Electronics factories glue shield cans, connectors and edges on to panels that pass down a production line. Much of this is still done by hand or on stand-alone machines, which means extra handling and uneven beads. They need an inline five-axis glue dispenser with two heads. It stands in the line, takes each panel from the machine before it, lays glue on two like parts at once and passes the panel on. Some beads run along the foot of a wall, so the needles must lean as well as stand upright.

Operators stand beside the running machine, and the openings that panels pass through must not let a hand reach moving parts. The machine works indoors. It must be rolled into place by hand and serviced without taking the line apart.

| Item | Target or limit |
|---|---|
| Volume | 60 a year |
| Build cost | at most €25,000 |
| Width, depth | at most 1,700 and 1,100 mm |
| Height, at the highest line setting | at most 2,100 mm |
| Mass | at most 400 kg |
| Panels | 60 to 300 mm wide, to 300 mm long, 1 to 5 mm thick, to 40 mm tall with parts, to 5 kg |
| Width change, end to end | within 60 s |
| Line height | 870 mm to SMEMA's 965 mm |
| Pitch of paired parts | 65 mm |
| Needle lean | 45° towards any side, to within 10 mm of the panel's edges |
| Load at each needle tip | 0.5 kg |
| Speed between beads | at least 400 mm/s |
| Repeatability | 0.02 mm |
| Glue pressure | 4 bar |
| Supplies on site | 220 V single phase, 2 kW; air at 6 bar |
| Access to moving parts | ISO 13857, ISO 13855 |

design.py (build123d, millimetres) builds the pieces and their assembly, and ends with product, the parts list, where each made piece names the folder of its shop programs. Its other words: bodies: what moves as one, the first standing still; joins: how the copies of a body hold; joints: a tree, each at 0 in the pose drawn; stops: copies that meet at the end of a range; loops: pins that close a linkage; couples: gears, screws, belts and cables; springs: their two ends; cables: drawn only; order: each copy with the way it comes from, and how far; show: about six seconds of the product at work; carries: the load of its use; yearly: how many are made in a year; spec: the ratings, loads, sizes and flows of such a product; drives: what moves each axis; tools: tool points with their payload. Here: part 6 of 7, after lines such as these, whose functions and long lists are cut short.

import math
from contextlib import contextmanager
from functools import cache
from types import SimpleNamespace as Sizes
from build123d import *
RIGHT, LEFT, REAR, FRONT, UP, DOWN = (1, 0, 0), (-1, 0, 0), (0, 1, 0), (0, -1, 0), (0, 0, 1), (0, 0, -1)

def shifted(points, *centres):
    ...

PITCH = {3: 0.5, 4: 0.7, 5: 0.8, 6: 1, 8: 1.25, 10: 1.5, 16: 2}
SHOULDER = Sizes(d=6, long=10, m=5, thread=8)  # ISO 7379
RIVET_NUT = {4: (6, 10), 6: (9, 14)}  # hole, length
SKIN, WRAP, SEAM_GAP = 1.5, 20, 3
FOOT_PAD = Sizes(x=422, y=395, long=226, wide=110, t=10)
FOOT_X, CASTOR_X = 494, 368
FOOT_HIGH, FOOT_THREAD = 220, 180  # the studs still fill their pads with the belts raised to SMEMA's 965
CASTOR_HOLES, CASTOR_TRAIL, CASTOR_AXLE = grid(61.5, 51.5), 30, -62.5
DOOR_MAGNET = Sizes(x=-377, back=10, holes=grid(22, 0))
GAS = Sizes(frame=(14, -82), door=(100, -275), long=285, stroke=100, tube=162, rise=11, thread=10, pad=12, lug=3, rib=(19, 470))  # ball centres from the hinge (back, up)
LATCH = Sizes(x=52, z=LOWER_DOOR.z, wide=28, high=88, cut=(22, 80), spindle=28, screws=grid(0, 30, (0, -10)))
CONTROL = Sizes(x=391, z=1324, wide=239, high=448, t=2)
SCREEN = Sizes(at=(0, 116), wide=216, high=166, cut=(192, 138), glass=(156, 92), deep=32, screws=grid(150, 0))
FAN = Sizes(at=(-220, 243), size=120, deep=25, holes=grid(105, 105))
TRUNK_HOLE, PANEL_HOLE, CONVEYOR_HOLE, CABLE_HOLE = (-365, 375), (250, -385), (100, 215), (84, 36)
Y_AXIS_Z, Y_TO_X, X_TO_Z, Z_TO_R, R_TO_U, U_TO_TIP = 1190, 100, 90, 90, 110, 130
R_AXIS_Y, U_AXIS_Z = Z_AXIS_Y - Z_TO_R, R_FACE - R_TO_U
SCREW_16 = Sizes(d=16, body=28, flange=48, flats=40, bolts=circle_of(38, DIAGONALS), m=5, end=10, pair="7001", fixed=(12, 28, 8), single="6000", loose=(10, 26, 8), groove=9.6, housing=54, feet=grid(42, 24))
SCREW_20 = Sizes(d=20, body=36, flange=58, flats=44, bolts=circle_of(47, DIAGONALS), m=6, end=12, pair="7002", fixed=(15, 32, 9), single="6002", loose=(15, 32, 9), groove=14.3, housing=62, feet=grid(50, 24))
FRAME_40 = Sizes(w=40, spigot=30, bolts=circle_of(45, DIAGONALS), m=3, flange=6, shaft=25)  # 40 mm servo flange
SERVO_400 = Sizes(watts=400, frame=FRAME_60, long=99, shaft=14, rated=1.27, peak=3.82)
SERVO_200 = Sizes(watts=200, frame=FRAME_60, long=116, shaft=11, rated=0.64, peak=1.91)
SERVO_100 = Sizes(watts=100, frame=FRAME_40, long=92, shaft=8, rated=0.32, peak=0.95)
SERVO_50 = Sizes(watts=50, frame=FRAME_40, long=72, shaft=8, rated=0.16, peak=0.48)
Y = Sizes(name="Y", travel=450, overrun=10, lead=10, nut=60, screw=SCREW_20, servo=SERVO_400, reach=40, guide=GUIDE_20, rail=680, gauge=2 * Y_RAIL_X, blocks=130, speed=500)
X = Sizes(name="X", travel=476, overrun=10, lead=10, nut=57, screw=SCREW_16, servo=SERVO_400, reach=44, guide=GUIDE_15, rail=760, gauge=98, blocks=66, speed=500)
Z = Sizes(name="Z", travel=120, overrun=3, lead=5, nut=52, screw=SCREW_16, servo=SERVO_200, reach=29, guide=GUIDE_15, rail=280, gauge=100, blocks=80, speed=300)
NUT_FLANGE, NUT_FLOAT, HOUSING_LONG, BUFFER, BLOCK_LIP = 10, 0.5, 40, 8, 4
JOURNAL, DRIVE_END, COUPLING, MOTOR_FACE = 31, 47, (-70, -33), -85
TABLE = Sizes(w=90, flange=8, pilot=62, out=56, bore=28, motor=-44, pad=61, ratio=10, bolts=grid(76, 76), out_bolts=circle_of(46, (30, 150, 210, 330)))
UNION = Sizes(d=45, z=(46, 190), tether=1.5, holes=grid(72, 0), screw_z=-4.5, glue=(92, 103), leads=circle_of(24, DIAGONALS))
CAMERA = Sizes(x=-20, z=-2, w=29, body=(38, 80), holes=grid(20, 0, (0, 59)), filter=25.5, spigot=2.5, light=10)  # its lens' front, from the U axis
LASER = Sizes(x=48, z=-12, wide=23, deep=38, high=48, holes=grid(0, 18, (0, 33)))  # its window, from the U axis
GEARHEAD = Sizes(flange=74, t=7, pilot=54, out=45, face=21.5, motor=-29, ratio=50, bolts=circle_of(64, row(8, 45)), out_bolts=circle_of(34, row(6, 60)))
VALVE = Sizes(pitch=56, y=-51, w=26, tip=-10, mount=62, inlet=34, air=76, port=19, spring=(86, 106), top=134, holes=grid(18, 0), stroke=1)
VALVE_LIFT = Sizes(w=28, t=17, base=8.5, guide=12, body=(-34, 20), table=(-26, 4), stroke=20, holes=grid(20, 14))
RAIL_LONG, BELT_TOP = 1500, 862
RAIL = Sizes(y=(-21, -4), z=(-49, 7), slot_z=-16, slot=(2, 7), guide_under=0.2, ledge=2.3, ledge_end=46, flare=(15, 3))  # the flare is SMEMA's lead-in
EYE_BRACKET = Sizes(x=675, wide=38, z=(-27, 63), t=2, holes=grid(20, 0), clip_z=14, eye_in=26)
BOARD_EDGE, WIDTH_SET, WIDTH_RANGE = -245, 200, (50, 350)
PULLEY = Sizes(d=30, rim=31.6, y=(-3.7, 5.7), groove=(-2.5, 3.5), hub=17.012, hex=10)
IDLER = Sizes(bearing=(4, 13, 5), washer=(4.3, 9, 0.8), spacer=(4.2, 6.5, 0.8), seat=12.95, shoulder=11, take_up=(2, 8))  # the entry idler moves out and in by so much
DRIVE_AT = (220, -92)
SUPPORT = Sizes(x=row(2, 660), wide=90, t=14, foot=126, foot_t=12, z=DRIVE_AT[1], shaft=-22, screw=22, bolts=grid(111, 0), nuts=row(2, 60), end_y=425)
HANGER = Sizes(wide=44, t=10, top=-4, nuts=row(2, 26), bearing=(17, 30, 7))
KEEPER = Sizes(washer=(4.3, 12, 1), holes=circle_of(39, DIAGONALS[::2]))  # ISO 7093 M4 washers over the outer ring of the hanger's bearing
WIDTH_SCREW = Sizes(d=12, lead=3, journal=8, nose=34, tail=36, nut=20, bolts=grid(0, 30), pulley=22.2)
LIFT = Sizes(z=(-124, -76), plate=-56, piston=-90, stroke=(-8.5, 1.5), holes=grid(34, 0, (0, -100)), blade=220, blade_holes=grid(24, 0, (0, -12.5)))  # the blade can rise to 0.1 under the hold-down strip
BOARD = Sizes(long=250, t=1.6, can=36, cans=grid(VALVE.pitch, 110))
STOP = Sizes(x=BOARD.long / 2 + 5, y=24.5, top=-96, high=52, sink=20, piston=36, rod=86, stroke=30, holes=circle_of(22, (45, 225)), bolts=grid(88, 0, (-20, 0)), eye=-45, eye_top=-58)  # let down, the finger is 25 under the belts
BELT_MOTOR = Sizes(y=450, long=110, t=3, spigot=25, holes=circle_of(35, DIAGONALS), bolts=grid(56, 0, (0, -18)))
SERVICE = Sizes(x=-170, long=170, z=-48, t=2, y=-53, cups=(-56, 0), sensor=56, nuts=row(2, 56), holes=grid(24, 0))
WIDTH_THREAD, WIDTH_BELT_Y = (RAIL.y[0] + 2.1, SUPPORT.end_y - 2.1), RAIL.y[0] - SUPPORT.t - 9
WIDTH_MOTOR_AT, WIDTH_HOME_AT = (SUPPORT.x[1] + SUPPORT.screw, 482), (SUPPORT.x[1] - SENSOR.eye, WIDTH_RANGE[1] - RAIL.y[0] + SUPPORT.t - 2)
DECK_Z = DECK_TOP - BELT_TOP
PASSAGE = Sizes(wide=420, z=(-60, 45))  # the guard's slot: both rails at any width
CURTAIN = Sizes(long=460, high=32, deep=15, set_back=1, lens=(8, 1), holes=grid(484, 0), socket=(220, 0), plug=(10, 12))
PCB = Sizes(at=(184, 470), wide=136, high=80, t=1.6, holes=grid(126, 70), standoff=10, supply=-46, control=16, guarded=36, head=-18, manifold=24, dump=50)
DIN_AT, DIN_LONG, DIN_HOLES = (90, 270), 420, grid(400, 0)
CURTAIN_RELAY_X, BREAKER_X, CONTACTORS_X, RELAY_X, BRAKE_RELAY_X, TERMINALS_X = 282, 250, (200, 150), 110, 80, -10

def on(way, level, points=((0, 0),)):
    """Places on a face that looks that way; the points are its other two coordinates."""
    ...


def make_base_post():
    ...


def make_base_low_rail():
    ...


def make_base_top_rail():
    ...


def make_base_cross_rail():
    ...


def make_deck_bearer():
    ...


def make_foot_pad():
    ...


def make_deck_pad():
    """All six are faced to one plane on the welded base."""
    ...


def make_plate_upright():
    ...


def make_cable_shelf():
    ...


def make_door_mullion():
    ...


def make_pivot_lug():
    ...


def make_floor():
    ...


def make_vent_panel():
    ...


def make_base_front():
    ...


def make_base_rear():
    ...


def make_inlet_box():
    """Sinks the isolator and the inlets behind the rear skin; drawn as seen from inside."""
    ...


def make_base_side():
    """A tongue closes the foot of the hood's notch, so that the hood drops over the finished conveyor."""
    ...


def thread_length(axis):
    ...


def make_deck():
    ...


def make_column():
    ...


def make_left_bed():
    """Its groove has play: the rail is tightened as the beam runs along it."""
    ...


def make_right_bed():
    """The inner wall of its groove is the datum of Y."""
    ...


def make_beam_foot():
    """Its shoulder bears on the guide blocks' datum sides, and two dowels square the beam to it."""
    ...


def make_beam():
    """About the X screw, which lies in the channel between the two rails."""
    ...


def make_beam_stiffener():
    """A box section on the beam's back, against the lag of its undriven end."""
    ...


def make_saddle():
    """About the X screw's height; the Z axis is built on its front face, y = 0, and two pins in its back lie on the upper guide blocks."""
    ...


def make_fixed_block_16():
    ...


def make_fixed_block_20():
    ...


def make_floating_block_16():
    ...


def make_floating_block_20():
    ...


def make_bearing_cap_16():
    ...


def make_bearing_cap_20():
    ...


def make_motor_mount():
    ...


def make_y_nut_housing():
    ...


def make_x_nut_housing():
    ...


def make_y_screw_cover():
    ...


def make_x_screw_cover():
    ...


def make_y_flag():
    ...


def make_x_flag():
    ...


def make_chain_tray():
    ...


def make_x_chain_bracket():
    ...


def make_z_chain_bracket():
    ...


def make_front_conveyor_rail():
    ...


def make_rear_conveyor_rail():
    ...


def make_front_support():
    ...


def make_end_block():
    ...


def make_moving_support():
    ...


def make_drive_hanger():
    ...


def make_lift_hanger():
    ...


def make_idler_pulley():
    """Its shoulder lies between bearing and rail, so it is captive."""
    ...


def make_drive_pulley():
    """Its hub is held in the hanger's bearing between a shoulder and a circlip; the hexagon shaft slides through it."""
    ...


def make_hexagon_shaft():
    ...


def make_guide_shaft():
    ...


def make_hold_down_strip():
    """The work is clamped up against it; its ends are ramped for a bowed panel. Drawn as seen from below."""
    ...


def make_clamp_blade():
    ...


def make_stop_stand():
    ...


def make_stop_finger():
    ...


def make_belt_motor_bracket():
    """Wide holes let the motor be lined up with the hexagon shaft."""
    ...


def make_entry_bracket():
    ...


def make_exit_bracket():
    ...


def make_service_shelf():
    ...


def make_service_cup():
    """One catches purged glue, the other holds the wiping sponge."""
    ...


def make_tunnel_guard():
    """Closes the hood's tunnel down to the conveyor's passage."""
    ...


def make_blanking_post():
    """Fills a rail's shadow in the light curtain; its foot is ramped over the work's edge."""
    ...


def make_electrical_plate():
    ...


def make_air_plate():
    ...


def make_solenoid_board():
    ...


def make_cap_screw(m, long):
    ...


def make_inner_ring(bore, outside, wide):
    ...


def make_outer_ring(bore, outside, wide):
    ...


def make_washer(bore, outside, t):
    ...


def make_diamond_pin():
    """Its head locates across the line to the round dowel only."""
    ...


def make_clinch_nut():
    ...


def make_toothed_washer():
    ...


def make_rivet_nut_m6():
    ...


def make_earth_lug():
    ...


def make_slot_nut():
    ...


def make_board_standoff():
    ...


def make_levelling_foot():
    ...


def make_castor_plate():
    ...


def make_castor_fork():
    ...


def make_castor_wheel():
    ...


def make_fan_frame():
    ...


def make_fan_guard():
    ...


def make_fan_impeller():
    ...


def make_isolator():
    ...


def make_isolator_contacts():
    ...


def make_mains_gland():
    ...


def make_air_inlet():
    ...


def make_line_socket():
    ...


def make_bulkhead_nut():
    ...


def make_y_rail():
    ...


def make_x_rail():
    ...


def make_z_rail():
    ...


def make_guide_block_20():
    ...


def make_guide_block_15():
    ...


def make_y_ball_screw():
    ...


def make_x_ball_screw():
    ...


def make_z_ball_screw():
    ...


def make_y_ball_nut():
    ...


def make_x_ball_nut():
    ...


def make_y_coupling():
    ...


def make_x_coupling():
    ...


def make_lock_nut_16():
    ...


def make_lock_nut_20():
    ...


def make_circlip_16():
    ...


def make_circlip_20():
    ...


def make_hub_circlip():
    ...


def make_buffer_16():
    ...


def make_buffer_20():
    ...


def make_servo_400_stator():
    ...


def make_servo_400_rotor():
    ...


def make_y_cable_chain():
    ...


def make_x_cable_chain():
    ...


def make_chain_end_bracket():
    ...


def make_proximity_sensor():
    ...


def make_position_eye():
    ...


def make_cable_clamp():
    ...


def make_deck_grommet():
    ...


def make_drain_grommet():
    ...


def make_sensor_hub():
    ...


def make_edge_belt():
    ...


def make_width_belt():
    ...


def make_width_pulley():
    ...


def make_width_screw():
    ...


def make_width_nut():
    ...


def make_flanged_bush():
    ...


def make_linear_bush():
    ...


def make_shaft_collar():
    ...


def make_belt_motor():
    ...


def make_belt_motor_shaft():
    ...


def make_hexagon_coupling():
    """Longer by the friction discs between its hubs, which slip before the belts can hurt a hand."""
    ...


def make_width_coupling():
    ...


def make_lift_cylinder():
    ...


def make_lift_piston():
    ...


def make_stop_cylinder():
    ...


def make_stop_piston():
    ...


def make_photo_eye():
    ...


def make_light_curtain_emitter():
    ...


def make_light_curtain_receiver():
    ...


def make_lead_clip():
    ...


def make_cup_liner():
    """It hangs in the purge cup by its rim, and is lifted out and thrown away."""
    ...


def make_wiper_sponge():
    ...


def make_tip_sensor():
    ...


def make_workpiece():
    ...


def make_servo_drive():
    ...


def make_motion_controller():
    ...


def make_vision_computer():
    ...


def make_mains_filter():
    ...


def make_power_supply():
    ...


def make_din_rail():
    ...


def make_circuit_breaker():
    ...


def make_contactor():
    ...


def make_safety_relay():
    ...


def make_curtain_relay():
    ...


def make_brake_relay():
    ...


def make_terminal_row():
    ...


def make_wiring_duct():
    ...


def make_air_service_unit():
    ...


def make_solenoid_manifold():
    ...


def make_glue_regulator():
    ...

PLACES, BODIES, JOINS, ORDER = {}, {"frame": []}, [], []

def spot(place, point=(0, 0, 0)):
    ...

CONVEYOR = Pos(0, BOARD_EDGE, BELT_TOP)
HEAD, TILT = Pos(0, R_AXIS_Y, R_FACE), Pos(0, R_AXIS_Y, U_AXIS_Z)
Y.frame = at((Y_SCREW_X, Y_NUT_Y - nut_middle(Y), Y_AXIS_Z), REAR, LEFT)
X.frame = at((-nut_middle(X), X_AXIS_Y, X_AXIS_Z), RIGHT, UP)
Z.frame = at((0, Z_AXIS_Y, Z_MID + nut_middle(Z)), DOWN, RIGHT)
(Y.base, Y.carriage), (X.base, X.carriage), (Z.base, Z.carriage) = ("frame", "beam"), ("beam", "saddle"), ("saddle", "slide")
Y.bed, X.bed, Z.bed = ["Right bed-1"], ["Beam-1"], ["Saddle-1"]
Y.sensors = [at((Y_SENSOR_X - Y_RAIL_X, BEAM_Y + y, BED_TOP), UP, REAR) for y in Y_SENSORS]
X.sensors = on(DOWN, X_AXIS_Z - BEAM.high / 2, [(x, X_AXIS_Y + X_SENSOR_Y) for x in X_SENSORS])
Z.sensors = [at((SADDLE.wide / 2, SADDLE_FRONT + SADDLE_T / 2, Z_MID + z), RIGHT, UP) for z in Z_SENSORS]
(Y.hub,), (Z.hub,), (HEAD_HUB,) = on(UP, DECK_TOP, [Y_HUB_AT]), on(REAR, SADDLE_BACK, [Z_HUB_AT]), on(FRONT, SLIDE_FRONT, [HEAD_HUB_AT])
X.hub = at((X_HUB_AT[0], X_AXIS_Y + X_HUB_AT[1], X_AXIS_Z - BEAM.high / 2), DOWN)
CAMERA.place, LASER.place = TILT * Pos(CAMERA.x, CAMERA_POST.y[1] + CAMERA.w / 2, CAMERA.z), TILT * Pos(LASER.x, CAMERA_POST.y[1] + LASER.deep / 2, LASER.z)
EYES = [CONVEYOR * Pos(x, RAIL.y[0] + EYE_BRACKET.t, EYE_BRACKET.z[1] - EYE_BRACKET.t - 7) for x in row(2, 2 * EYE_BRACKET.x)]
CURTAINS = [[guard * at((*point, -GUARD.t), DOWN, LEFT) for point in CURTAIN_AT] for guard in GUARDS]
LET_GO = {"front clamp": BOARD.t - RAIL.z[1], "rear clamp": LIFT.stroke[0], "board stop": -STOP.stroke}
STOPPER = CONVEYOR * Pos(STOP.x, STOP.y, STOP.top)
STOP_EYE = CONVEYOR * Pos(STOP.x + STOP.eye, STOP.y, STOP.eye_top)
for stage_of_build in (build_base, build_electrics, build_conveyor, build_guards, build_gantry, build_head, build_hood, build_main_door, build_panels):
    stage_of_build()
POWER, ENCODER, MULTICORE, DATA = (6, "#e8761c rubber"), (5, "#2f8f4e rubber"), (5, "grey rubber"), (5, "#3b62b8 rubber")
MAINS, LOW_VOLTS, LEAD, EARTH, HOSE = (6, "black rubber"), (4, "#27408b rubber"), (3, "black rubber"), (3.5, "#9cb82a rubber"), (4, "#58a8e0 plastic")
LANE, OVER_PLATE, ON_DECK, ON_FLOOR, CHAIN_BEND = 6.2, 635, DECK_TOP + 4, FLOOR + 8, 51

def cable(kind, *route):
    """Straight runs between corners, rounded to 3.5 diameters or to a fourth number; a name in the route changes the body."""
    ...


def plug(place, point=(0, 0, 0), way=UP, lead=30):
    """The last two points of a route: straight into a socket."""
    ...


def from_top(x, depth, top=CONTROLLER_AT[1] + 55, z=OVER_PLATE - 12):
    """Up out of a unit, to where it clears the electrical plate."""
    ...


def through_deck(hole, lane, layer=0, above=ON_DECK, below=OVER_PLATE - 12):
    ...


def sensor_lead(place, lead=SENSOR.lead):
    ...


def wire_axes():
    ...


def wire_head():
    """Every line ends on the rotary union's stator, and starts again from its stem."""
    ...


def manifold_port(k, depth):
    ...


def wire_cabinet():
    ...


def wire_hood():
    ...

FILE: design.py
def wire_conveyor():
    def over_deck(lane, layer, x, y):
        """Out of the deck's hole, and across to that place."""
        up = through_deck(CONVEYOR_HOLE, lane, layer)
        turn = 130 - 5 * (4 - abs(lane - 4)) - 25 * layer
        return [*up, (up[1][0], turn, ON_DECK), (x, turn - 30, ON_DECK), (x, y, ON_DECK)]

    def onto_shelf(port, depth):
        start = manifold_port(port, depth)
        return [start[0], (*start[0][:2], OVER_PLATE - 12)]

    def signal(lane, end, *between):
        cable((LEAD[0], "light grey rubber"), *from_top(-17 + 7 * lane, 10), *over_deck(lane, 0, *(between or end)[0][:2]), *between, *end)

    outside, inside, slot = BOARD_EDGE + RAIL.y[0] - 10, BOARD_EDGE + RAIL.y[0] + 4.5, BELT_TOP + RAIL.slot_z
    relay = DIN_AT[1] + 42
    clipped, loose = plug(EYES[0], (-13, 2, -7), DOWN, 5), plug(EYES[1], (-15, 20, 0), LEFT, 20)
    in_clip = [spot(CONVEYOR, (x - EYE_BRACKET.x, RAIL.y[0] + 1.5, EYE_BRACKET.clip_z + 8)) for x in (-13, 32)]
    for lane, side, end in ((0, -1, [(in_clip[1][0], outside, slot), *in_clip[::-1], *clipped]), (7, 1, [(loose[0][0], outside, slot), (loose[0][0], outside, loose[0][2]), *loose])):
        signal(lane, end, (402 * side, outside, slot), (440 * side, inside, slot), (610 * side, inside, slot))  # these run in the rail's T-slot
    end = sensor_lead(CONVEYOR * Pos(*WIDTH_HOME_AT, DECK_Z), 200)[::-1]
    cable(LEAD, *from_top(18, 10), *through_deck(CONVEYOR_HOLE, 5), *end)
    end = plug(CONVEYOR, (SERVICE.x + SERVICE.sensor + 18, SERVICE.y, SERVICE.z + 16), RIGHT, 25)
    signal(1, end)
    signal(4, sensor_lead(STOP_EYE, 27)[::-1])
    signal(6, plug(STOPPER, (12.5, 0, STOP.high - 8), RIGHT, 40))
    end = plug(STOPPER, (12.5, 0, 8), RIGHT, 30)
    cable(HOSE, *onto_shelf(0, 18), *over_deck(6, 1, *end[0][:2]), *end)
    for k, (body, y) in enumerate((("frame", sum(RAIL.y) / 2), ("rear rail", WIDTH_SET - sum(RAIL.y) / 2))):
        side = 2 * k - 1
        for kind, start, layer, z in ((LEAD, from_top(-3 + 7 * k, 10), 0, LIFT.z[1] - 10), (HOSE, onto_shelf(1, 10 + 16 * k), 1, LIFT.z[0] + 24)):
            end = plug(CONVEYOR, (side * HANGER.wide / 2, y, z), (side, 0, 0), 28 - 8 * layer)
            way = over_deck(2 + k, layer, *end[0][:2])
            far, back = 165 + 8 * layer, -100 - 8 * layer
            slack = [(far, 50, ON_DECK + 5), body, (far, back, ON_DECK + 5), (end[0][0], back, ON_DECK)] * k  # a loop that lets the rear rail move
            cable(kind, *start, *way[:-1], *slack, way[-1], *end)
    feeds = (RELAY_X + 4, 44), (CURTAIN_RELAY_X + 4, 77)
    for k, (x, y) in enumerate(((DRIVE_AT[0], BELT_MOTOR.y), WIDTH_MOTOR_AT)):
        for kind, start, layer, drop in ((MULTICORE, from_top(39 + 7 * k, 10), -k, 0), (LOW_VOLTS, from_top(*feeds[k], relay), 1, 10)):
            end = plug(CONVEYOR, (x, y + BELT_MOTOR.long, DRIVE_AT[1] - drop), REAR)
            up = through_deck(CONVEYOR_HOLE, 8 - k, layer, end[0][2])
            cable(kind, *start, *up, (up[1][0], *end[0][1:]), *end)
    for k, sticks in enumerate(CURTAINS):
        for n, stick in enumerate(sticks):
            end = plug(stick, (*CURTAIN.socket, CURTAIN.deep + CURTAIN.plug[1]), lead=39 + 6 * n)
            cable(MULTICORE, *from_top(CURTAIN_RELAY_X - 4 + 8 * k, 65 + 6 * n, relay), *over_deck(4 * k + n, 1, *end[0][:2]), *end)


for wiring in (wire_cabinet, wire_axes, wire_head, wire_hood, wire_conveyor):
    wiring()

# ---- Pieces
BLACK, WHITE, PALE = "#2b2d38 paint", "#dfe0e4 paint", "#cfd0d3 paint"
TUBE_STEEL, SHEET_STEEL, ALUMINIUM = "mild steel S235", "steel DC01", "aluminium 6061-T6"
MADE = [
    (TUBE_STEEL, BLACK, "Base post, Base low rail, Base top rail, Base cross rail, Deck bearer, Foot pad, Deck pad, Plate upright, Door mullion, Pivot lug, "
                        "Hood post, Hood sill, Hood lintel, Hood rear rail, Hood cross rail, Door jamb, Strut pad"),
    (TUBE_STEEL, PALE, "Exhaust collar"),
    (SHEET_STEEL, BLACK, "Floor, Cable shelf, Vent panel, Base front, Hood front"),
    (SHEET_STEEL, PALE, "Base side, Base rear, Inlet box, Hood side, Hood rear, Roof, Exhaust grille"),
    (SHEET_STEEL, WHITE, "Main door, Strut lug, Lower door, Side hatch, Rear hatch, Side panel, Rear panel, Panel hook"),
    (SHEET_STEEL, "zinc steel", "Window strip, Y flag, X flag, Z flag, Chain tray, X chain bracket, Z chain bracket, Z chain arm, Belt motor bracket"),
    (TUBE_STEEL, "blackened steel", "Bearing cap 16, Bearing cap 20"),
    (TUBE_STEEL, "zinc steel", "Electrical plate, Air plate"),
    ("stainless steel 304", "stainless steel", "Hold-down strip, Clamp blade, Entry bracket, Exit bracket, Service shelf, Hexagon shaft"),
    ("hardened shaft steel", "ground steel", "Guide shaft"),
    ("acrylic", "#3c3c42 clear", "Window"),
    ("FR4", "green plastic", "Solenoid board"),
    ("acrylic", "clear", "Side window"),
    ("acetal (POM)", "white plastic", "Idler pulley, Stop finger"),
    ("aluminium 5052-H32", WHITE, "Control plate"),
    ("aluminium 5052-H32", "black anodised aluminium", "Y screw cover, X screw cover, Z screw cover"),
    ("aluminium 6063-T6", "aluminium", "Front conveyor rail, Rear conveyor rail, Handle bar, Beam stiffener"),
    (ALUMINIUM, WHITE, "Pendant rest"),
    (ALUMINIUM, "aluminium", "Handle post, Deck, Column, Left bed, Right bed, Beam foot, Beam, Saddle, Motor mount, Y nut housing, X nut housing, Z nut housing, Z riser, Z slide, Shelf, Gusset, "
                             "Camera post, Front support, End block, Moving support, Drive hanger, Lift hanger, Drive pulley, Stop stand, Service cup"),
    (ALUMINIUM, "black anodised aluminium", "Fixed block 16, Fixed block 20, Floating block 16, Floating block 20, Yoke disc, Yoke arm, Tilt cheek, Valve bar, Syringe holder, Blanking post"),
    (SHEET_STEEL, BLACK, "Tunnel guard"),
]
PIECES = {name: {"folder": name.lower().replace(" ", "_").replace("-", "_"), "material": material, "finish": finish} for material, finish, names in MADE for name in names.split(", ")}


def thread(places, d, long, male=False, pitch=None):
    return [{"male": male, "d": d, "pitch": pitch or PITCH[d], "from": spot(p), "to": spot(p, (0, 0, -long))} for p in places]


def buy(unit, material, *parts, **more):
    """Each part is (piece, finish, grams) and its threads."""
    for piece, finish, grams, *threads in parts:
        PIECES[piece] = {"bought": unit, "material": material, "finish": finish, "grams": grams, **({"threads": sum(threads, [])} if threads else {}), **more}


# Screws and ball studs on gantry, head, conveyor, fans and doors go in with medium threadlocker
STANDARDS = {"Cap screw": "ISO4762", "Button screw": "ISO7380", "Set screw": "ISO4026", "Nut": "ISO4032", "Stop nut": "ISO10511", "Stud": "STUD", "Dowel": "ISO2338", "Magnet": "MAGNET"}
for part in PLACES:
    family, _, size = part.rpartition(" ")
    if family in STANDARDS:
        PIECES[part] = {"bought": f"{STANDARDS[family]} {size}"}
PIECES["Foot pad"]["threads"] = thread(on(DOWN, 0, [(FOOT_X - FOOT_PAD.x, 0)]), 16, FOOT_PAD.t) + thread(on(DOWN, 0, shifted(CASTOR_HOLES, (CASTOR_X - FOOT_PAD.x, 0))), 8, FOOT_PAD.t)
PIECES["Clinch nut"], PIECES["Washer"] = {"bought": "CLINCH M4"}, {"bought": "ISO7089 M6"}
PIECES["Rail washer"] = {"bought": "ISO7089 M4"}
PIECES["Guard screw with thread lock"] = {"bought": "ISO4762 M5x16"}
PIECES["Stud M4x15"]["finish"], PIECES["Stud M4x12"]["finish"], PIECES["Stud M4x20"]["finish"] = WHITE, BLACK, BLACK  # the M5 earth studs stay bare
for number, unit in (("7001", "angular contact ball bearing 7001, 12 x 28 x 8"), ("7002", "angular contact ball bearing 7002, 15 x 32 x 9"), *((n, f"BEARING {n}") for n in ("624", "6000", "6002", "6903"))):
    for part in ("inner", "outer"):
        PIECES[f"Bearing {number} {part}"] = {"bought": unit, "material": "bearing steel", "finish": "bright steel"}

STEEL, BRIGHT, ZINC, DARK, GREY = "steel", "bright steel", "zinc steel", "black plastic", "grey plastic"
buy("shoulder screw ISO 7379 6 x 10, M5", STEEL, ("Shoulder screw", "blackened steel", 6, thread(on(UP, 0), SHOULDER.m, SHOULDER.thread, True)))
buy("crimp ring terminal 5.3, 2.5 mm2, for the earth wire", "copper", ("Earth lug", "tin", 1))
buy("toothed lock washer DIN 6798, 5.3", "spring steel", ("Toothed washer", ZINC, 0.2))
for m, grams in ((4, 1.3), (6, 3.8)):
    buy(f"knurled countersunk rivet nut M{m}", STEEL, (f"Rivet nut M{m}", ZINC, grams, thread(on(UP, 0), m, RIVET_NUT[m][1])))
buy("oblong cable grommet 84 x 36", "rubber NBR", ("Deck grommet", "black rubber", 11))
buy("hose grommet for an 8 mm hole, bore 4.5", "rubber NBR", ("Drain grommet", "black rubber", 0.3))
buy("two-part cable clamp 51 x 13, padded", "PA6", ("Cable clamp", DARK, 11))
buy("hardened dowel pin 5 m6 x 30, steel, ISO 8734", "hardened steel, 60 HRC", ("Stop pin", "ground steel", 4.62))
buy("diamond dowel pin 6 m6 x 24, hardened and ground", "hardened steel", ("Diamond pin", "ground steel", 4.4))
buy("nylon spacer sleeve 6.2 x 12 x 6", "PA6", ("Pivot spacer", DARK, 0.6))
buy("slot nut M4 for a 5 mm T-slot", STEEL, ("Slot nut", ZINC, 3, thread(on(UP, 0), 4, 4)))
buy("hexagon standoff M3 x 10, male and female", "brass", ("Board standoff", "brass", 2, thread(on(UP, 0), 3, 6, True), thread(on(UP, PCB.standoff), 3, 7)))
buy(f"levelling foot M16 x {FOOT_THREAD}, steel base 82, 800 kg", STEEL, ("Levelling foot", ZINC, 540, thread(on(UP, FOOT_HIGH), 16, FOOT_THREAD, True)))
buy("swivel castor, top plate 77 x 67, 75 x 28 nylon, 130 kg", STEEL, ("Castor plate", ZINC, 153), ("Castor fork", ZINC, 194), ("Castor wheel", "#ddd8b4 plastic", 110))
buy("flush push-button cabinet latch 28 x 88 with detent and adjustable cam", "zinc", ("Latch housing", "#c4c5c8 paint", 70, thread(on(DOWN, -14, LATCH.screws), 4, 8)), ("Latch clamp", ZINC, 25), ("Latch lever", "chrome", 25), ("Latch cam", ZINC, 25))

buy("quarter-turn cam lock 19 x 16 with adjustable clamping cam", "zinc", ("Panel lock", "chrome", 30, thread(on(UP, 0), 19, 16, True, 1)), ("Panel lock cam", ZINC, 35, thread(on(UP, -SKIN), 19, 15, pitch=1)))
buy("continuous hinge 700 long, leaves 24 and 16 x 1.2", "stainless steel 304", ("Roof hinge leaf", "stainless steel", 230), ("Door hinge leaf", "stainless steel", 150))
buy("gas spring 300 N with ball studs, rod 8, tube 18, 285 long, 100 stroke, damped over its whole stroke, cushioned end stop", STEEL, ("Gas spring tube", "black paint", 92), ("Gas spring rod", "chrome", 65),
    ("Ball stud", ZINC, 10, thread(on(UP, -GAS.rise), 6, GAS.thread, True)))
buy("soft tube plug 35", "TPE", ("Handle plug", GREY, 5))
buy("coded magnet for a safety switch", "PA6", ("Door magnet", "white plastic", 10, thread(on(DOWN, 0, DOOR_MAGNET.holes), 3, 7.5)))
buy("magnetic safety switch 24 V, 2 NC", "PA6", ("Door switch", "white plastic", 25))
buy("coded magnet for a side-sensing safety switch", "PA6", ("Panel magnet", "white plastic", 10))
buy("magnetic safety switch 24 V, 2 NC, side-sensing", "PA6", ("Panel switch", "white plastic", 12))
buy(f"safety light curtain emitter, IEC 61496 type 4, field {PASSAGE.wide}, resolution 14, range from 0.1 m, 24 V 2 W", "aluminium", ("Light curtain emitter", "black paint", 260))
buy(f"safety light curtain receiver, IEC 61496 type 4, field {PASSAGE.wide}, resolution 14, 10 ms in cascade, fixed and floating blanking, two safe outputs, 24 V 3 W", "aluminium", ("Light curtain receiver", "black paint", 260))
buy("flush pocket pull 90 x 26, snap-in", "ABS", ("Panel pull", "#dfe0e4 plastic", 13))
buy("screw-on lead clip for 3 mm cable", "PA6", ("Lead clip", GREY, 1.5))
buy("LED machine lamp 24 V 8 W", "PC", ("Work lamp", "white plastic", 220))
buy("fan 120 x 25, 24 V 3 W", "PBT-GF30", ("Fan frame", DARK, 110, thread(on(DOWN, 0, FAN.holes), 4, FAN.deep)), ("Fan impeller", DARK, 50))
buy("wire finger guard 120", STEEL, ("Fan guard", "chrome", 45))
buy("7 inch touchscreen panel 24 V 5 W with brass inserts and rear clamp", "ABS", ("Touchscreen", "#6c727e plastic", 600, thread(on(DOWN, -SCREEN.deep, SCREEN.screws), 4, 8)), ("Screen glass", "#d2d2d6 plastic", 60), ("Screen clamp", ZINC, 80))
buy("latching mushroom emergency stop 22 mm, two NC contacts, 24 V", "PA6", ("Stop button body", "yellow plastic", 14, thread(on(UP, 0), 22, 20, True, 1.5)), ("Stop button head", "red plastic", 14),
    ("Stop contacts", GREY, 32, thread(on(UP, -CONTROL.t), 22, 19, pitch=1.5)))
buy("yellow legend disc 76 for a 22 mm button", "ABS", ("Stop legend", "#e6dc3c plastic", 5))
buy("push button 22 mm, green, 1 NO, 24 V", "PA6", ("Start button", "#6fbfa5 plastic", 14, thread(on(UP, 0), 22, 20, True, 1.5)), ("Start contacts", GREY, 20, thread(on(UP, -CONTROL.t), 22, 19, pitch=1.5)))
buy("key switch 16 mm: off, run, sprung reset, 24 V", "PA6", ("Reset switch", DARK, 14, thread(on(UP, 0), 16, 20, True, 1)), ("Reset contacts", GREY, 10, thread(on(UP, -CONTROL.t), 16, 19, pitch=1)))
buy("alarm lamp with buzzer 16 mm, 24 V 0.5 W", "PC", ("Alarm lamp", "#a03c3c plastic", 8, thread(on(UP, 0), 16, 20, True, 1)), ("Alarm terminals", GREY, 8, thread(on(UP, -CONTROL.t), 16, 19, pitch=1)))
buy("lit rocker switch 30 x 22, 16 A, snap-in", "PA6", ("Power rocker", "#8c4658 plastic", 14))
buy("USB A panel socket, snap-in", "PA6", ("USB socket", GREY, 8))
buy("mains isolator switch 2 pole, 230 V 20 A", "PA6", ("Isolator", "red plastic", 50, thread(on(UP, 0), 22, 20, True, 1.5)), ("Isolator contacts", GREY, 110, thread(on(UP, -SKIN), 22, 19.5, pitch=1.5)))
for unit, part, finish in (("cable gland M16 x 1.5 with cord grip", "Mains gland", DARK), ("push-in bulkhead fitting 8 mm, M16 x 1.5", "Air inlet", "nickel"), ("SMEMA line socket M16 x 1.5", "Line socket", "nickel")):
    buy(unit, "brass", (part, finish, 25, thread(on(UP, 0), 16, 18, True, 1.5)))
buy("panel nut M16 x 1.5", "brass", ("Bulkhead nut", "nickel", 5, thread(on(UP, 4), 16, 4, pitch=1.5)))

for slide_axis, rail_grams, screw_grams, nut_grams in ((Y, 1500, 1340, 390), (X, 1100, 886, 241), (Z, 406, 330, 225)):
    letter, ball = slide_axis.name, slide_axis.screw
    buy(f"profile rail and carriage {slide_axis.guide.w}, standard, preloaded", "bearing steel", (f"{letter} rail", "ground steel", rail_grams),
        (f"Guide block {slide_axis.guide.w}", "ground steel", slide_axis.guide.grams, thread(on(UP, slide_axis.guide.top, slide_axis.guide.holes), slide_axis.guide.m, slide_axis.guide.deep)))
    buy(f"ball screw and nut {ball.d} x {slide_axis.lead}, ground C5, preloaded, thread {thread_length(slide_axis)} long", "bearing steel",
        (f"{letter} ball screw", BRIGHT, screw_grams, thread(on(DOWN, 0), ball.d, thread_length(slide_axis), True, slide_axis.lead), thread(on(DOWN, -JOURNAL), ball.fixed[0], JOURNAL + 1 - 2 * ball.fixed[2], True, 1)),
        (f"{letter} ball nut", "grey steel", nut_grams, thread(on(DOWN, -NUT_FLANGE), ball.d, slide_axis.nut, pitch=slide_axis.lead)))
    buy(f"disc coupling 32 x 37 with clamp hubs, bores {slide_axis.servo.shaft} and {ball.end}", "aluminium", (f"{letter} coupling", "aluminium", 65))
    buy(f"bearing lock nut M{ball.fixed[0]} x 1", STEEL, (f"Lock nut {ball.d}", "blackened steel", 18, thread(on(UP, 0), ball.fixed[0], 12, pitch=1)))
    buy(f"external circlip DIN 471, {ball.loose[0]} x 1", "spring steel", (f"Circlip {ball.d}", "blackened steel", 0.5), flexible=True)
    buy(f"urethane ring buffer {ball.body} x {ball.d + 2} x {BUFFER}", "polyurethane", (f"Buffer {ball.d}", "#d08a2c plastic", 4))
for motor, stator_grams, rotor_grams in ((SERVO_400, 900, 300), (SERVO_200, 1050, 250), (SERVO_100, 370, 100), (SERVO_50, 250, 70)):
    buy(f"AC servo motor {motor.watts} W 200 V, {motor.frame.w} mm frame, {motor.rated} N m, 3000 rpm rated, 6000 at most, 23 bit absolute encoder" + ", 24 V spring brake" * (motor is SERVO_200), STEEL,
        (f"Servo {motor.watts} stator", "black paint", stator_grams), (f"Servo {motor.watts} rotor", BRIGHT, rotor_grams))
buy("cable drag chain 19 x 51, R45, snap-open bars, end brackets with tie combs", "PA6-GF30", ("Y cable chain", DARK, 330), ("X cable chain", DARK, 370), ("Z cable chain", DARK, 230), ("Chain end bracket", DARK, 12))
buy("inductive proximity sensor 24 V, flat, 4 mm range", "PBT-GF30", ("Proximity sensor", "#e08a1e plastic", 8))
buy("Hall effect proximity sensor 24 V, flat", "PBT-GF30", ("Hall sensor", DARK, 8))
buy("reflective photo sensor 24 V, flat", "PBT-GF30", ("Position eye", DARK, 8))
buy("diffuse photo sensor 24 V, with brass inserts", "PBT-GF30", ("Photo eye", GREY, 20, thread(on(UP, 7, shifted(EYE_BRACKET.holes, (0, 22))), 4, 7)))
buy("sensor junction box 24 V, keyed plugs", "PA6", ("Sensor hub", GREY, 25))
buy("hollow rotary table gearbox 90, 10 to 1, crossed roller bearing, bore 28, clamp hub input", STEEL,
    ("Rotary table housing", "aluminium", 600, thread(on(UP, TABLE.pad, shifted(FRAME_40.bolts, (0, TABLE.motor))), 3, 8), thread(on(UP, UNION.z[0], UNION.holes), 4, 8)),
    ("Rotary table output", BRIGHT, 520, thread(on(DOWN, 0, TABLE.out_bolts), 4, 8)), ("Rotary table pinion", BRIGHT, 30))
buy("strain wave reducer gearhead 14, 50 to 1, 5.4 N m, crossed roller bearing, clamp hub input", STEEL, ("Gearhead housing", "grey steel", 340, thread(on(DOWN, GEARHEAD.motor, FRAME_40.bolts), 3, 8)),
    ("Gearhead output", BRIGHT, 150, thread(on(UP, GEARHEAD.face, GEARHEAD.out_bolts), 3, 7)), ("Wave generator", BRIGHT, 60))
buy("rotary union with slip ring, stem 28: six air ways 4 mm, four rings 250 V 5 A, Gigabit Ethernet and 18 signal rings", "aluminium", ("Rotary union stator", "aluminium", 520), ("Rotary union rotor", "aluminium", 130))
buy("manifold with four fast 3/2 solenoid valves 10 mm, 24 V 2.5 W, 3 ms", "aluminium", ("Head manifold", "aluminium", 110))
buy("industrial camera 29 x 29, GigE with PoE, 3 W, with 25 mm lens", "aluminium",
    ("Camera", "black paint", 150, thread(on(FRONT, -CAMERA.w / 2, CAMERA.holes), 3, 7), thread(on(DOWN, 0), CAMERA.filter, 3, pitch=0.5)))
buy("LED ring light 50 for a filter thread, 24 V 2 W", "aluminium", ("Ring light", "black paint", 35, thread(on(DOWN, 0), CAMERA.filter, CAMERA.spigot, True, 0.5)))
buy("laser height sensor 24 V 1 W, measuring from 75 to 130 mm, repeating to 0.004", "aluminium", ("Height sensor", "dark grey paint", 75, thread(on(FRONT, -LASER.deep / 2, LASER.holes), 3, 7)))
buy("air slide table, cylinder 10 x 20, spring return, preloaded ball guide, adjustable stop", "aluminium",
    ("Valve lift body", "aluminium", 55, thread(on(REAR, VALVE_LIFT.t, VALVE_LIFT.holes), 4, VALVE_LIFT.t - VALVE_LIFT.base)), ("Valve lift table", BRIGHT, 35, thread(on(FRONT, 0, VALVE.holes), 3, VALVE_LIFT.base - 0.2)))
buy("needle dispensing valve with 20 mm air cylinder, spring closed", "stainless steel 303",
    ("Valve body", "aluminium", 130, thread(on(UP, 28), 12, 6, True, 1), thread(on(UP, 112), 20, 8, pitch=1), thread(on(RIGHT, 9, [(0, VALVE.inlet)]), 5, 5.5)),
    ("Valve needle", BRIGHT, 18), ("Valve spring", BRIGHT, 4), ("Stroke adjuster", "stainless steel", 40, thread(on(UP, 112), 20, 112 - VALVE.spring[1], True, 1)),
    ("Nozzle nut", "stainless steel", 10, thread(on(UP, 28), 12, 7, pitch=1)))
buy("Luer lock dispensing tip 18 gauge, 3/4 inch", "PP", ("Dispensing tip", "#3fa060 plastic", 0.5))
buy("Luer lock swivel elbow M5 with sealing washer", "stainless steel 303", ("Feed elbow", "stainless steel", 14, thread(on(RIGHT, 9), 5, 4, True)))
buy("syringe barrel 30 cc with glue and bayonet air adapter", "PP", ("Syringe", DARK, 50), ("Syringe cap", "#f07820 plastic", 12))

buy("endless antistatic flat belt 5 x 1, polyester corded, with a fabric sliding face", "TPU", ("Edge belt", "#2f7d4f rubber", 19))
buy("inner race spacer washer 4.2 x 6.5 x 0.8", STEEL, ("Idler washer", BRIGHT, 0.1))
buy("large or penny washer ISO7093 M4, 12 x 1, zinc steel", STEEL, ("Keeper washer", ZINC, 0.8))
buy(f"external circlip DIN 471, {HANGER.bearing[0]} x 1", "spring steel", ("Hub circlip", "blackened steel", 0.8), flexible=True)
buy("timing belt HTD 3M, 9 wide, 1392 long", "rubber", ("Width belt", "black rubber", 32))
buy("timing pulley HTD 3M, 24 teeth, clamp hub, bore 8", "aluminium", ("Width pulley", "aluminium", 15))
buy("trapezoidal lead screw and nut Tr 12 x 3, ends machined", STEEL, ("Width screw", BRIGHT, 340, thread(on(DOWN, WIDTH_THREAD[0]), WIDTH_SCREW.d, WIDTH_THREAD[1] - WIDTH_THREAD[0], True, WIDTH_SCREW.lead)),
    ("Width nut", "bronze", 65, thread(on(UP, 10), WIDTH_SCREW.d, 10 + SUPPORT.t, pitch=WIDTH_SCREW.lead)))
buy("sintered bronze flanged bush 8 x 12 x 12", "sintered bronze", ("Flanged bush", "bronze", 7))
buy("linear ball bush 16 x 28 x 37 with an oval centre flange", "bearing steel", ("Linear bush", BRIGHT, 95))
buy("slit clamp collar 16 x 30 x 10", STEEL, ("Shaft collar", "blackened steel", 38))
buy("brushless planetary gear motor 42 mm with driver, 24 V 25 W, 130 rpm, 1.2 N m", STEEL, ("Belt motor", "black paint", 620, thread(on(DOWN, 0, BELT_MOTOR.holes), 3, 7)), ("Belt motor shaft", BRIGHT, 30))
buy("flexible slip coupling 22 x 42 with clamp hubs, adjustable from 0.1 to 0.5 N m, bore 8 and hexagon 10", "aluminium", ("Hexagon coupling", "aluminium", 38))
buy("flexible beam coupling 22 x 30 with clamp hubs, bores 8 and 8", "aluminium", ("Width coupling", "aluminium", 27))
buy("twin-rod air cylinder 10 x 10, spring return, with reed switch", "aluminium", ("Lift cylinder", "aluminium", 85), ("Lift piston", BRIGHT, 30, thread(on(UP, LIFT.plate, LIFT.blade_holes), 4, 7.5)))
buy("compact air cylinder 12 x 30, spring return, with reed switch", "aluminium", ("Stop cylinder", "aluminium", 65), ("Stop piston", BRIGHT, 15, thread(on(DOWN, STOP.rod), 4, 6, True)))
buy("needle wiping sponge 33 x 30", "foam", ("Wiper sponge", "yellow foam", 1))
buy("disposable purge cup 15 ml with rim", "PP", ("Cup liner", "white plastic", 2))
buy("cross-beam needle calibration sensor 24 V", "aluminium", ("Tip sensor", "black paint", 90, thread(on(DOWN, 0, SERVICE.holes), 4, 8)))
buy("customer's panel 250 x 200 with four shield cans", "FR4", ("Workpiece", "#1f6b3a plastic", 170), prop=True)

buy("AC servo drive 220 V single phase, to 400 W, with control supply, encoder battery and two-channel safe torque off", "PC-ABS V0", ("Servo drive", DARK, 900))
buy("five-axis motion controller with I/O, 24 V 10 W", STEEL, ("Motion controller", "dark grey paint", 650))
buy("fanless vision computer with light controller, 24 V 40 W", "aluminium", ("Vision computer", "grey paint", 1600))
buy("mains filter 250 V 16 A", STEEL, ("Mains filter", "nickel", 350))
buy("enclosed power supply 220 V to 24 V 350 W", "aluminium", ("Power supply", "aluminium", 760))
buy("top-hat rail EN 60715, 35 x 7.5, 420 long", STEEL, ("DIN rail", ZINC, 140))
for unit, part, finish, grams in (("circuit breaker 2 pole C16, 230 V", "Circuit breaker", "white plastic", 220), ("contactor 18 A 230 V, 24 V coil, mirror contact", "Contactor", GREY, 360),
                                  ("two-channel safety relay 24 V with monitored reset and feedback loop, three outputs", "Safety relay", "yellow plastic", 190), ("row of 20 rail terminals 4 mm2, with earth terminals and fuses", "Terminal row", GREY, 260)):
    buy(unit + ", clips to the rail", "PA6 V0", (part, finish, grams))
buy("two-channel safety relay 24 V for light curtains, 15 ms, automatic reset, two instant outputs and two delayed by 0.1 s, clips to the rail", "PA6 V0", ("Curtain relay", "yellow plastic", 230))
buy("interface relay, coil 24 V 20 mA with diode, contact 6 A with varistor, clips to the rail", "PA6 V0", ("Brake relay", GREY, 70))
buy("slotted wiring duct 40 x 40", "PVC", ("Wiring duct", GREY, 180))
buy("air service unit G1/4: 24 V dump valve, filter regulator with automatic drain, gauge, pressure sensor", "aluminium", ("Air service unit", "light grey paint", 750))
buy("manifold with three solenoid valves 24 V 2.5 W", "aluminium", ("Solenoid manifold", "aluminium", 500))
buy("electro-pneumatic regulator 0.005 to 0.5 MPa, 24 V 3 W, 0 to 10 V set point and read-back", "aluminium", ("Glue regulator", "light grey paint", 280))


def beside_can(can, along, turn, tilt=0, round_corner=0):
    """Where the axes stand with the right needle at a can's foot; turn picks the wall, and R follows it if the needle is tilted."""
    swing = turn * bool(tilt) + round_corner
    tip = Vector(VALVE.pitch / 2, VALVE.y, -U_TO_TIP).rotate(Axis.X, tilt).rotate(Axis.Z, swing) + TILT.position
    bead = Vector(along, -BEAD.off).rotate(Axis.Z, turn) + Vector(can) + Vector(0, WIDTH_SET / 2, RAIL.z[1] + BEAD.gap) + CONVEYOR.position
    return {**{name: round(v, 1) for name, v in zip("XYZ", bead - tip)}, "R": swing, "U": tilt}


# Both needles lay a bead round two cans at once. Then the left valve lifts, and the right needle, tilted, follows the walls of a third as R turns.
# One needle is purged while the other is wiped, and the belts carry the panel on.
BEAD = Sizes(off=BOARD.can / 2 + 2, gap=0.8, tilt=45, corner=22.5)
FRONT_CAN, REAR_CAN = BOARD.cans[2:]
SHOW = [
    {"move": {"door": 80}, "seconds": 0.6},
    {"move": {**beside_can(REAR_CAN, -BEAD.off, 0), "Z": -5}, "seconds": 0.2},
    {"move": beside_can(REAR_CAN, -BEAD.off, 0), "seconds": 0.15},
    {"move": {"needle 1": VALVE.stroke, "needle 2": VALVE.stroke}, "seconds": 0.05},
    *[{"move": beside_can(REAR_CAN, BEAD.off, turn), "seconds": 0.2, "steady": True} for turn in (0, 90, 180, 270)],
    {"move": {"needle 1": 0, "needle 2": 0}, "seconds": 0.05},
    {"move": {"Z": 40, "valve lift 1": VALVE_LIFT.stroke}, "seconds": 0.3},
    {"move": {**beside_can(FRONT_CAN, -BEAD.off, -90, BEAD.tilt), "Z": 10}, "seconds": 0.6},
    {"move": beside_can(FRONT_CAN, -BEAD.off, -90, BEAD.tilt), "seconds": 0.2},
    {"move": {"needle 2": VALVE.stroke}, "seconds": 0.05},
    *[{"move": beside_can(FRONT_CAN, BEAD.off, turn, BEAD.tilt, k * BEAD.corner), "seconds": 0.1 if k else 0.2, "steady": True} for turn in (-90, 0, 90) for k in range(5 if turn < 90 else 1)],
    {"move": {"needle 2": 0}, "seconds": 0.05},
    {"move": {"Z": 20}, "seconds": 0.25},
    {"move": {"R": 0, "U": 0, "X": SERVICE.x + sum(SERVICE.cups) / 2, "Y": BOARD_EDGE + SERVICE.y - R_AXIS_Y - VALVE.y, "valve lift 1": 0}, "seconds": 0.9},
    {"move": {"Z": -27, **LET_GO}, "seconds": 0.45},
    {"move": {"Z": 40}, "seconds": 0.35},
    {"move": {"X": 140, "Y": 90, "conveyor": 540, "work": round(1.5 * math.pi * PULLEY.d)}, "seconds": 1.1},
    {"move": {"X": 0, "Y": 0, "Z": 0}, "seconds": 0.45},
]

if __name__ == "__main__":
    assembly = Compound(children=[
        *[place * make_base_post() for place in PLACES["Base post"]],  # Base post
        *[place * make_base_low_rail() for place in PLACES["Base low rail"]],  # Base low rail
        *[place * make_base_top_rail() for place in PLACES["Base top rail"]],  # Base top rail
        *[place * make_base_cross_rail() for place in PLACES["Base cross rail"]],  # Base cross rail
        *[place * make_deck_bearer() for place in PLACES["Deck bearer"]],  # Deck bearer
        *[place * make_foot_pad() for place in PLACES["Foot pad"]],  # Foot pad
        *[place * make_deck_pad() for place in PLACES["Deck pad"]],  # Deck pad
        PLACES["Floor"][0] * make_floor(),  # Floor-1
        *[place * make_plate_upright() for place in PLACES["Plate upright"]],  # Plate upright
        PLACES["Door mullion"][0] * make_door_mullion(),  # Door mullion-1
        PLACES["Cable shelf"][0] * make_cable_shelf(),  # Cable shelf-1
        *[place * make_pivot_lug() for place in PLACES["Pivot lug"]],  # Pivot lug
        *[place * make_vent_panel() for place in PLACES["Vent panel"]],  # Vent panel
        PLACES["Base front"][0] * make_base_front(),  # Base front-1
        PLACES["Base rear"][0] * make_base_rear(),  # Base rear-1
        *[place * make_clinch_nut() for place in PLACES["Clinch nut"]],  # Clinch nut
        PLACES["Inlet box"][0] * make_inlet_box(),  # Inlet box-1
        *[place * make_base_side() for place in PLACES["Base side"]],  # Base side
        *[place * make_rivet_nut_m6() for place in PLACES["Rivet nut M6"]],  # Rivet nut M6
        PLACES["Drain grommet"][0] * make_drain_grommet(),  # Drain grommet-1
        *[place * make_castor_plate() for place in PLACES["Castor plate"]],  # Castor plate
        *[place * make_castor_fork() for place in PLACES["Castor fork"]],  # Castor fork
        *[place * make_castor_wheel() for place in PLACES["Castor wheel"]],  # Castor wheel
        *[place * make_levelling_foot() for place in PLACES["Levelling foot"]],  # Levelling foot
        *[place * make_fan_frame() for place in PLACES["Fan frame"]],  # Fan frame
        *[place * make_fan_impeller() for place in PLACES["Fan impeller"]],  # Fan impeller
        *[place * make_fan_guard() for place in PLACES["Fan guard"]],  # Fan guard
        PLACES["Isolator"][0] * make_isolator(),  # Isolator-1
        PLACES["Isolator contacts"][0] * make_isolator_contacts(),  # Isolator contacts-1
        PLACES["Mains gland"][0] * make_mains_gland(),  # Mains gland-1
        *[place * make_bulkhead_nut() for place in PLACES["Bulkhead nut"]],  # Bulkhead nut
        PLACES["Air inlet"][0] * make_air_inlet(),  # Air inlet-1
        *[place * make_line_socket() for place in PLACES["Line socket"]],  # Line socket
        *[place * make_toothed_washer() for place in PLACES["Toothed washer"]],  # Toothed washer
        *[place * make_earth_lug() for place in PLACES["Earth lug"]],  # Earth lug
        PLACES["Electrical plate"][0] * make_electrical_plate(),  # Electrical plate-1
        *[place * make_servo_drive() for place in PLACES["Servo drive"]],  # Servo drive
        PLACES["Motion controller"][0] * make_motion_controller(),  # Motion controller-1
        PLACES["Vision computer"][0] * make_vision_computer(),  # Vision computer-1
        PLACES["Mains filter"][0] * make_mains_filter(),  # Mains filter-1
        PLACES["Power supply"][0] * make_power_supply(),  # Power supply-1
        PLACES["DIN rail"][0] * make_din_rail(),  # DIN rail-1
        PLACES["Wiring duct"][0] * make_wiring_duct(),  # Wiring duct-1
        PLACES["Circuit breaker"][0] * make_circuit_breaker(),  # Circuit breaker-1
        *[place * make_contactor() for place in PLACES["Contactor"]],  # Contactor
        PLACES["Safety relay"][0] * make_safety_relay(),  # Safety relay-1
        PLACES["Brake relay"][0] * make_brake_relay(),  # Brake relay-1
        PLACES["Curtain relay"][0] * make_curtain_relay(),  # Curtain relay-1
        PLACES["Terminal row"][0] * make_terminal_row(),  # Terminal row-1
        *[place * make_board_standoff() for place in PLACES["Board standoff"]],  # Board standoff
        PLACES["Solenoid board"][0] * make_solenoid_board(),  # Solenoid board-1
        PLACES["Air plate"][0] * make_air_plate(),  # Air plate-1
        PLACES["Air service unit"][0] * make_air_service_unit(),  # Air service unit-1
        PLACES["Solenoid manifold"][0] * make_solenoid_manifold(),  # Solenoid manifold-1
        *[place * make_glue_regulator() for place in PLACES["Glue regulator"]],  # Glue regulator
        PLACES["Deck"][0] * make_deck(),  # Deck-1
        *[place * make_deck_grommet() for place in PLACES["Deck grommet"]],  # Deck grommet
        *[place * make_diamond_pin() for place in PLACES["Diamond pin"]],  # Diamond pin
        *[place * make_column() for place in PLACES["Column"]],  # Column
        *[place * make_proximity_sensor() for place in PLACES["Proximity sensor"]],  # Proximity sensor
        *[place * make_moving_support() for place in PLACES["Moving support"]],  # Moving support
        *[place * make_linear_bush() for place in PLACES["Linear bush"]],  # Linear bush
        *[place * make_width_screw() for place in PLACES["Width screw"]],  # Width screw
        *[place * make_width_nut() for place in PLACES["Width nut"]],  # Width nut
        *[place * make_guide_shaft() for place in PLACES["Guide shaft"]],  # Guide shaft
        *[place * make_shaft_collar() for place in PLACES["Shaft collar"]],  # Shaft collar
        *[place * make_flanged_bush() for place in PLACES["Flanged bush"]],  # Flanged bush
        *[place * make_front_support() for place in PLACES["Front support"]],  # Front support
        *[place * make_end_block() for place in PLACES["End block"]],  # End block
        *[place * make_width_pulley() for place in PLACES["Width pulley"]],  # Width pulley
        PLACES["Width belt"][0] * make_width_belt(),  # Width belt-1
        PLACES["Width coupling"][0] * make_width_coupling(),  # Width coupling-1
        *[place * make_belt_motor_bracket() for place in PLACES["Belt motor bracket"]],  # Belt motor bracket
        *[place * make_belt_motor() for place in PLACES["Belt motor"]],  # Belt motor
        *[place * make_belt_motor_shaft() for place in PLACES["Belt motor shaft"]],  # Belt motor shaft
        PLACES["Stop stand"][0] * make_stop_stand(),  # Stop stand-1
        PLACES["Stop cylinder"][0] * make_stop_cylinder(),  # Stop cylinder-1
        PLACES["Stop piston"][0] * make_stop_piston(),  # Stop piston-1
        PLACES["Stop finger"][0] * make_stop_finger(),  # Stop finger-1
        PLACES["Position eye"][0] * make_position_eye(),  # Position eye-1
        PLACES["Front conveyor rail"][0] * make_front_conveyor_rail(),  # Front conveyor rail-1
        *[place * make_slot_nut() for place in PLACES["Slot nut"]],  # Slot nut
        *[place * make_drive_hanger() for place in PLACES["Drive hanger"]],  # Drive hanger
        *[place * make_inner_ring(*HANGER.bearing) for place in PLACES["Bearing 6903 inner"]],  # Bearing 6903 inner
        *[place * make_outer_ring(*HANGER.bearing) for place in PLACES["Bearing 6903 outer"]],  # Bearing 6903 outer
        *[place * make_drive_pulley() for place in PLACES["Drive pulley"]],  # Drive pulley
        *[place * make_washer(*KEEPER.washer) for place in PLACES["Keeper washer"]],  # Keeper washer
        *[place * make_hub_circlip() for place in PLACES["Hub circlip"]],  # Hub circlip
        *[place * make_washer(*IDLER.washer) for place in PLACES["Rail washer"]],  # Rail washer
        *[place * make_washer(*IDLER.spacer) for place in PLACES["Idler washer"]],  # Idler washer
        *[place * make_idler_pulley() for place in PLACES["Idler pulley"]],  # Idler pulley
        *[place * make_inner_ring(*IDLER.bearing) for place in PLACES["Bearing 624 inner"]],  # Bearing 624 inner
        *[place * make_outer_ring(*IDLER.bearing) for place in PLACES["Bearing 624 outer"]],  # Bearing 624 outer
        *[place * make_edge_belt() for place in PLACES["Edge belt"]],  # Edge belt
        *[place * make_lift_hanger() for place in PLACES["Lift hanger"]],  # Lift hanger
        *[place * make_lift_cylinder() for place in PLACES["Lift cylinder"]],  # Lift cylinder
        *[place * make_lift_piston() for place in PLACES["Lift piston"]],  # Lift piston
        *[place * make_clamp_blade() for place in PLACES["Clamp blade"]],  # Clamp blade
        *[place * make_hold_down_strip() for place in PLACES["Hold-down strip"]],  # Hold-down strip
        PLACES["Entry bracket"][0] * make_entry_bracket(),  # Entry bracket-1
        PLACES["Exit bracket"][0] * make_exit_bracket(),  # Exit bracket-1
        PLACES["Service shelf"][0] * make_service_shelf(),  # Service shelf-1
        *[place * make_photo_eye() for place in PLACES["Photo eye"]],  # Photo eye
        PLACES["Lead clip"][0] * make_lead_clip(),  # Lead clip-1
        *[place * make_service_cup() for place in PLACES["Service cup"]],  # Service cup
        PLACES["Cup liner"][0] * make_cup_liner(),  # Cup liner-1
        PLACES["Wiper sponge"][0] * make_wiper_sponge(),  # Wiper sponge-1
        PLACES["Tip sensor"][0] * make_tip_sensor(),  # Tip sensor-1
        PLACES["Rear conveyor rail"][0] * make_rear_conveyor_rail(),  # Rear conveyor rail-1
        PLACES["Hexagon shaft"][0] * make_hexagon_shaft(),  # Hexagon shaft-1
        PLACES["Hexagon coupling"][0] * make_hexagon_coupling(),  # Hexagon coupling-1
        PLACES["Workpiece"][0] * make_workpiece(),  # Workpiece-1
        *[place * make_blanking_post() for place in PLACES["Blanking post"]],  # Blanking post
        *[place * make_tunnel_guard() for place in PLACES["Tunnel guard"]],  # Tunnel guard
        *[place * make_cap_screw(5, 16) for place in PLACES["Guard screw with thread lock"]],  # Guard screw with thread lock
        *[place * make_light_curtain_emitter() for place in PLACES["Light curtain emitter"]],  # Light curtain emitter
        *[place * make_light_curtain_receiver() for place in PLACES["Light curtain receiver"]],  # Light curtain receiver
        PLACES["Left bed"][0] * make_left_bed(),  # Left bed-1
        PLACES["Right bed"][0] * make_right_bed(),  # Right bed-1
        PLACES["Chain tray"][0] * make_chain_tray(),  # Chain tray-1
        *[place * make_y_rail() for place in PLACES["Y rail"]],  # Y rail
        *[place * make_guide_block_20() for place in PLACES["Guide block 20"]],  # Guide block 20
        *[place * make_motor_mount() for place in PLACES["Motor mount"]],  # Motor mount
        PLACES["Y ball screw"][0] * make_y_ball_screw(),  # Y ball screw-1
        PLACES["Y ball nut"][0] * make_y_ball_nut(),  # Y ball nut-1
        PLACES["Y nut housing"][0] * make_y_nut_housing(),  # Y nut housing-1
        *[place * make_buffer_20() for place in PLACES["Buffer 20"]],  # Buffer 20
        PLACES["Fixed block 20"][0] * make_fixed_block_20(),  # Fixed block 20-1
        PLACES["Floating block 20"][0] * make_floating_block_20(),  # Floating block 20-1
        *[place * make_inner_ring(*SCREW_20.fixed) for place in PLACES["Bearing 7002 inner"]],  # Bearing 7002 inner
        *[place * make_outer_ring(*SCREW_20.fixed) for place in PLACES["Bearing 7002 outer"]],  # Bearing 7002 outer
        PLACES["Bearing 6002 inner"][0] * make_inner_ring(*SCREW_20.loose),  # Bearing 6002 inner-1
        PLACES["Bearing 6002 outer"][0] * make_outer_ring(*SCREW_20.loose),  # Bearing 6002 outer-1
        PLACES["Circlip 20"][0] * make_circlip_20(),  # Circlip 20-1
        PLACES["Bearing cap 20"][0] * make_bearing_cap_20(),  # Bearing cap 20-1
        PLACES["Lock nut 20"][0] * make_lock_nut_20(),  # Lock nut 20-1
        PLACES["Y coupling"][0] * make_y_coupling(),  # Y coupling-1
        *[place * make_servo_400_stator() for place in PLACES["Servo 400 stator"]],  # Servo 400 stator
        *[place * make_servo_400_rotor() for place in PLACES["Servo 400 rotor"]],  # Servo 400 rotor
        PLACES["Y screw cover"][0] * make_y_screw_cover(),  # Y screw cover-1
        *[place * make_sensor_hub() for place in PLACES["Sensor hub"]],  # Sensor hub
        PLACES["Beam"][0] * make_beam(),  # Beam-1
        *[place * make_beam_foot() for place in PLACES["Beam foot"]],  # Beam foot
        PLACES["Y flag"][0] * make_y_flag(),  # Y flag-1
        PLACES["Beam stiffener"][0] * make_beam_stiffener(),  # Beam stiffener-1
        *[place * make_chain_end_bracket() for place in PLACES["Chain end bracket"]],  # Chain end bracket
        PLACES["Y cable chain"][0] * make_y_cable_chain(),  # Y cable chain-1
        *[place * make_cable_clamp() for place in PLACES["Cable clamp"]],  # Cable clamp
        *[place * make_x_rail() for place in PLACES["X rail"]],  # X rail
        *[place * make_guide_block_15() for place in PLACES["Guide block 15"]],  # Guide block 15
        PLACES["X ball screw"][0] * make_x_ball_screw(),  # X ball screw-1
        PLACES["X ball nut"][0] * make_x_ball_nut(),  # X ball nut-1
        PLACES["X nut housing"][0] * make_x_nut_housing(),  # X nut housing-1
        *[place * make_buffer_16() for place in PLACES["Buffer 16"]],  # Buffer 16
        *[place * make_fixed_block_16() for place in PLACES["Fixed block 16"]],  # Fixed block 16
        *[place * make_floating_block_16() for place in PLACES["Floating block 16"]],  # Floating block 16
        *[place * make_inner_ring(*SCREW_16.fixed) for place in PLACES["Bearing 7001 inner"]],  # Bearing 7001 inner
        *[place * make_outer_ring(*SCREW_16.fixed) for place in PLACES["Bearing 7001 outer"]],  # Bearing 7001 outer
        *[place * make_inner_ring(*SCREW_16.loose) for place in PLACES["Bearing 6000 inner"]],  # Bearing 6000 inner
        *[place * make_outer_ring(*SCREW_16.loose) for place in PLACES["Bearing 6000 outer"]],  # Bearing 6000 outer
        *[place * make_circlip_16() for place in PLACES["Circlip 16"]],  # Circlip 16
        *[place * make_bearing_cap_16() for place in PLACES["Bearing cap 16"]],  # Bearing cap 16
        *[place * make_lock_nut_16() for place in PLACES["Lock nut 16"]],  # Lock nut 16
        PLACES["X coupling"][0] * make_x_coupling(),  # X coupling-1
        PLACES["X screw cover"][0] * make_x_screw_cover(),  # X screw cover-1
        PLACES["Saddle"][0] * make_saddle(),  # Saddle-1
        PLACES["X flag"][0] * make_x_flag(),  # X flag-1

        PLACES["X chain bracket"][0] * make_x_chain_bracket(),  # X chain bracket-1
        PLACES["Z chain bracket"][0] * make_z_chain_bracket(),  # Z chain bracket-1
        PLACES["X cable chain"][0] * make_x_cable_chain(),  # X cable chain-1
        *[place * make_z_rail() for place in PLACES["Z rail"]],  # Z rail
        PLACES["Z ball screw"][0] * make_z_ball_screw(),  # Z ball screw-1
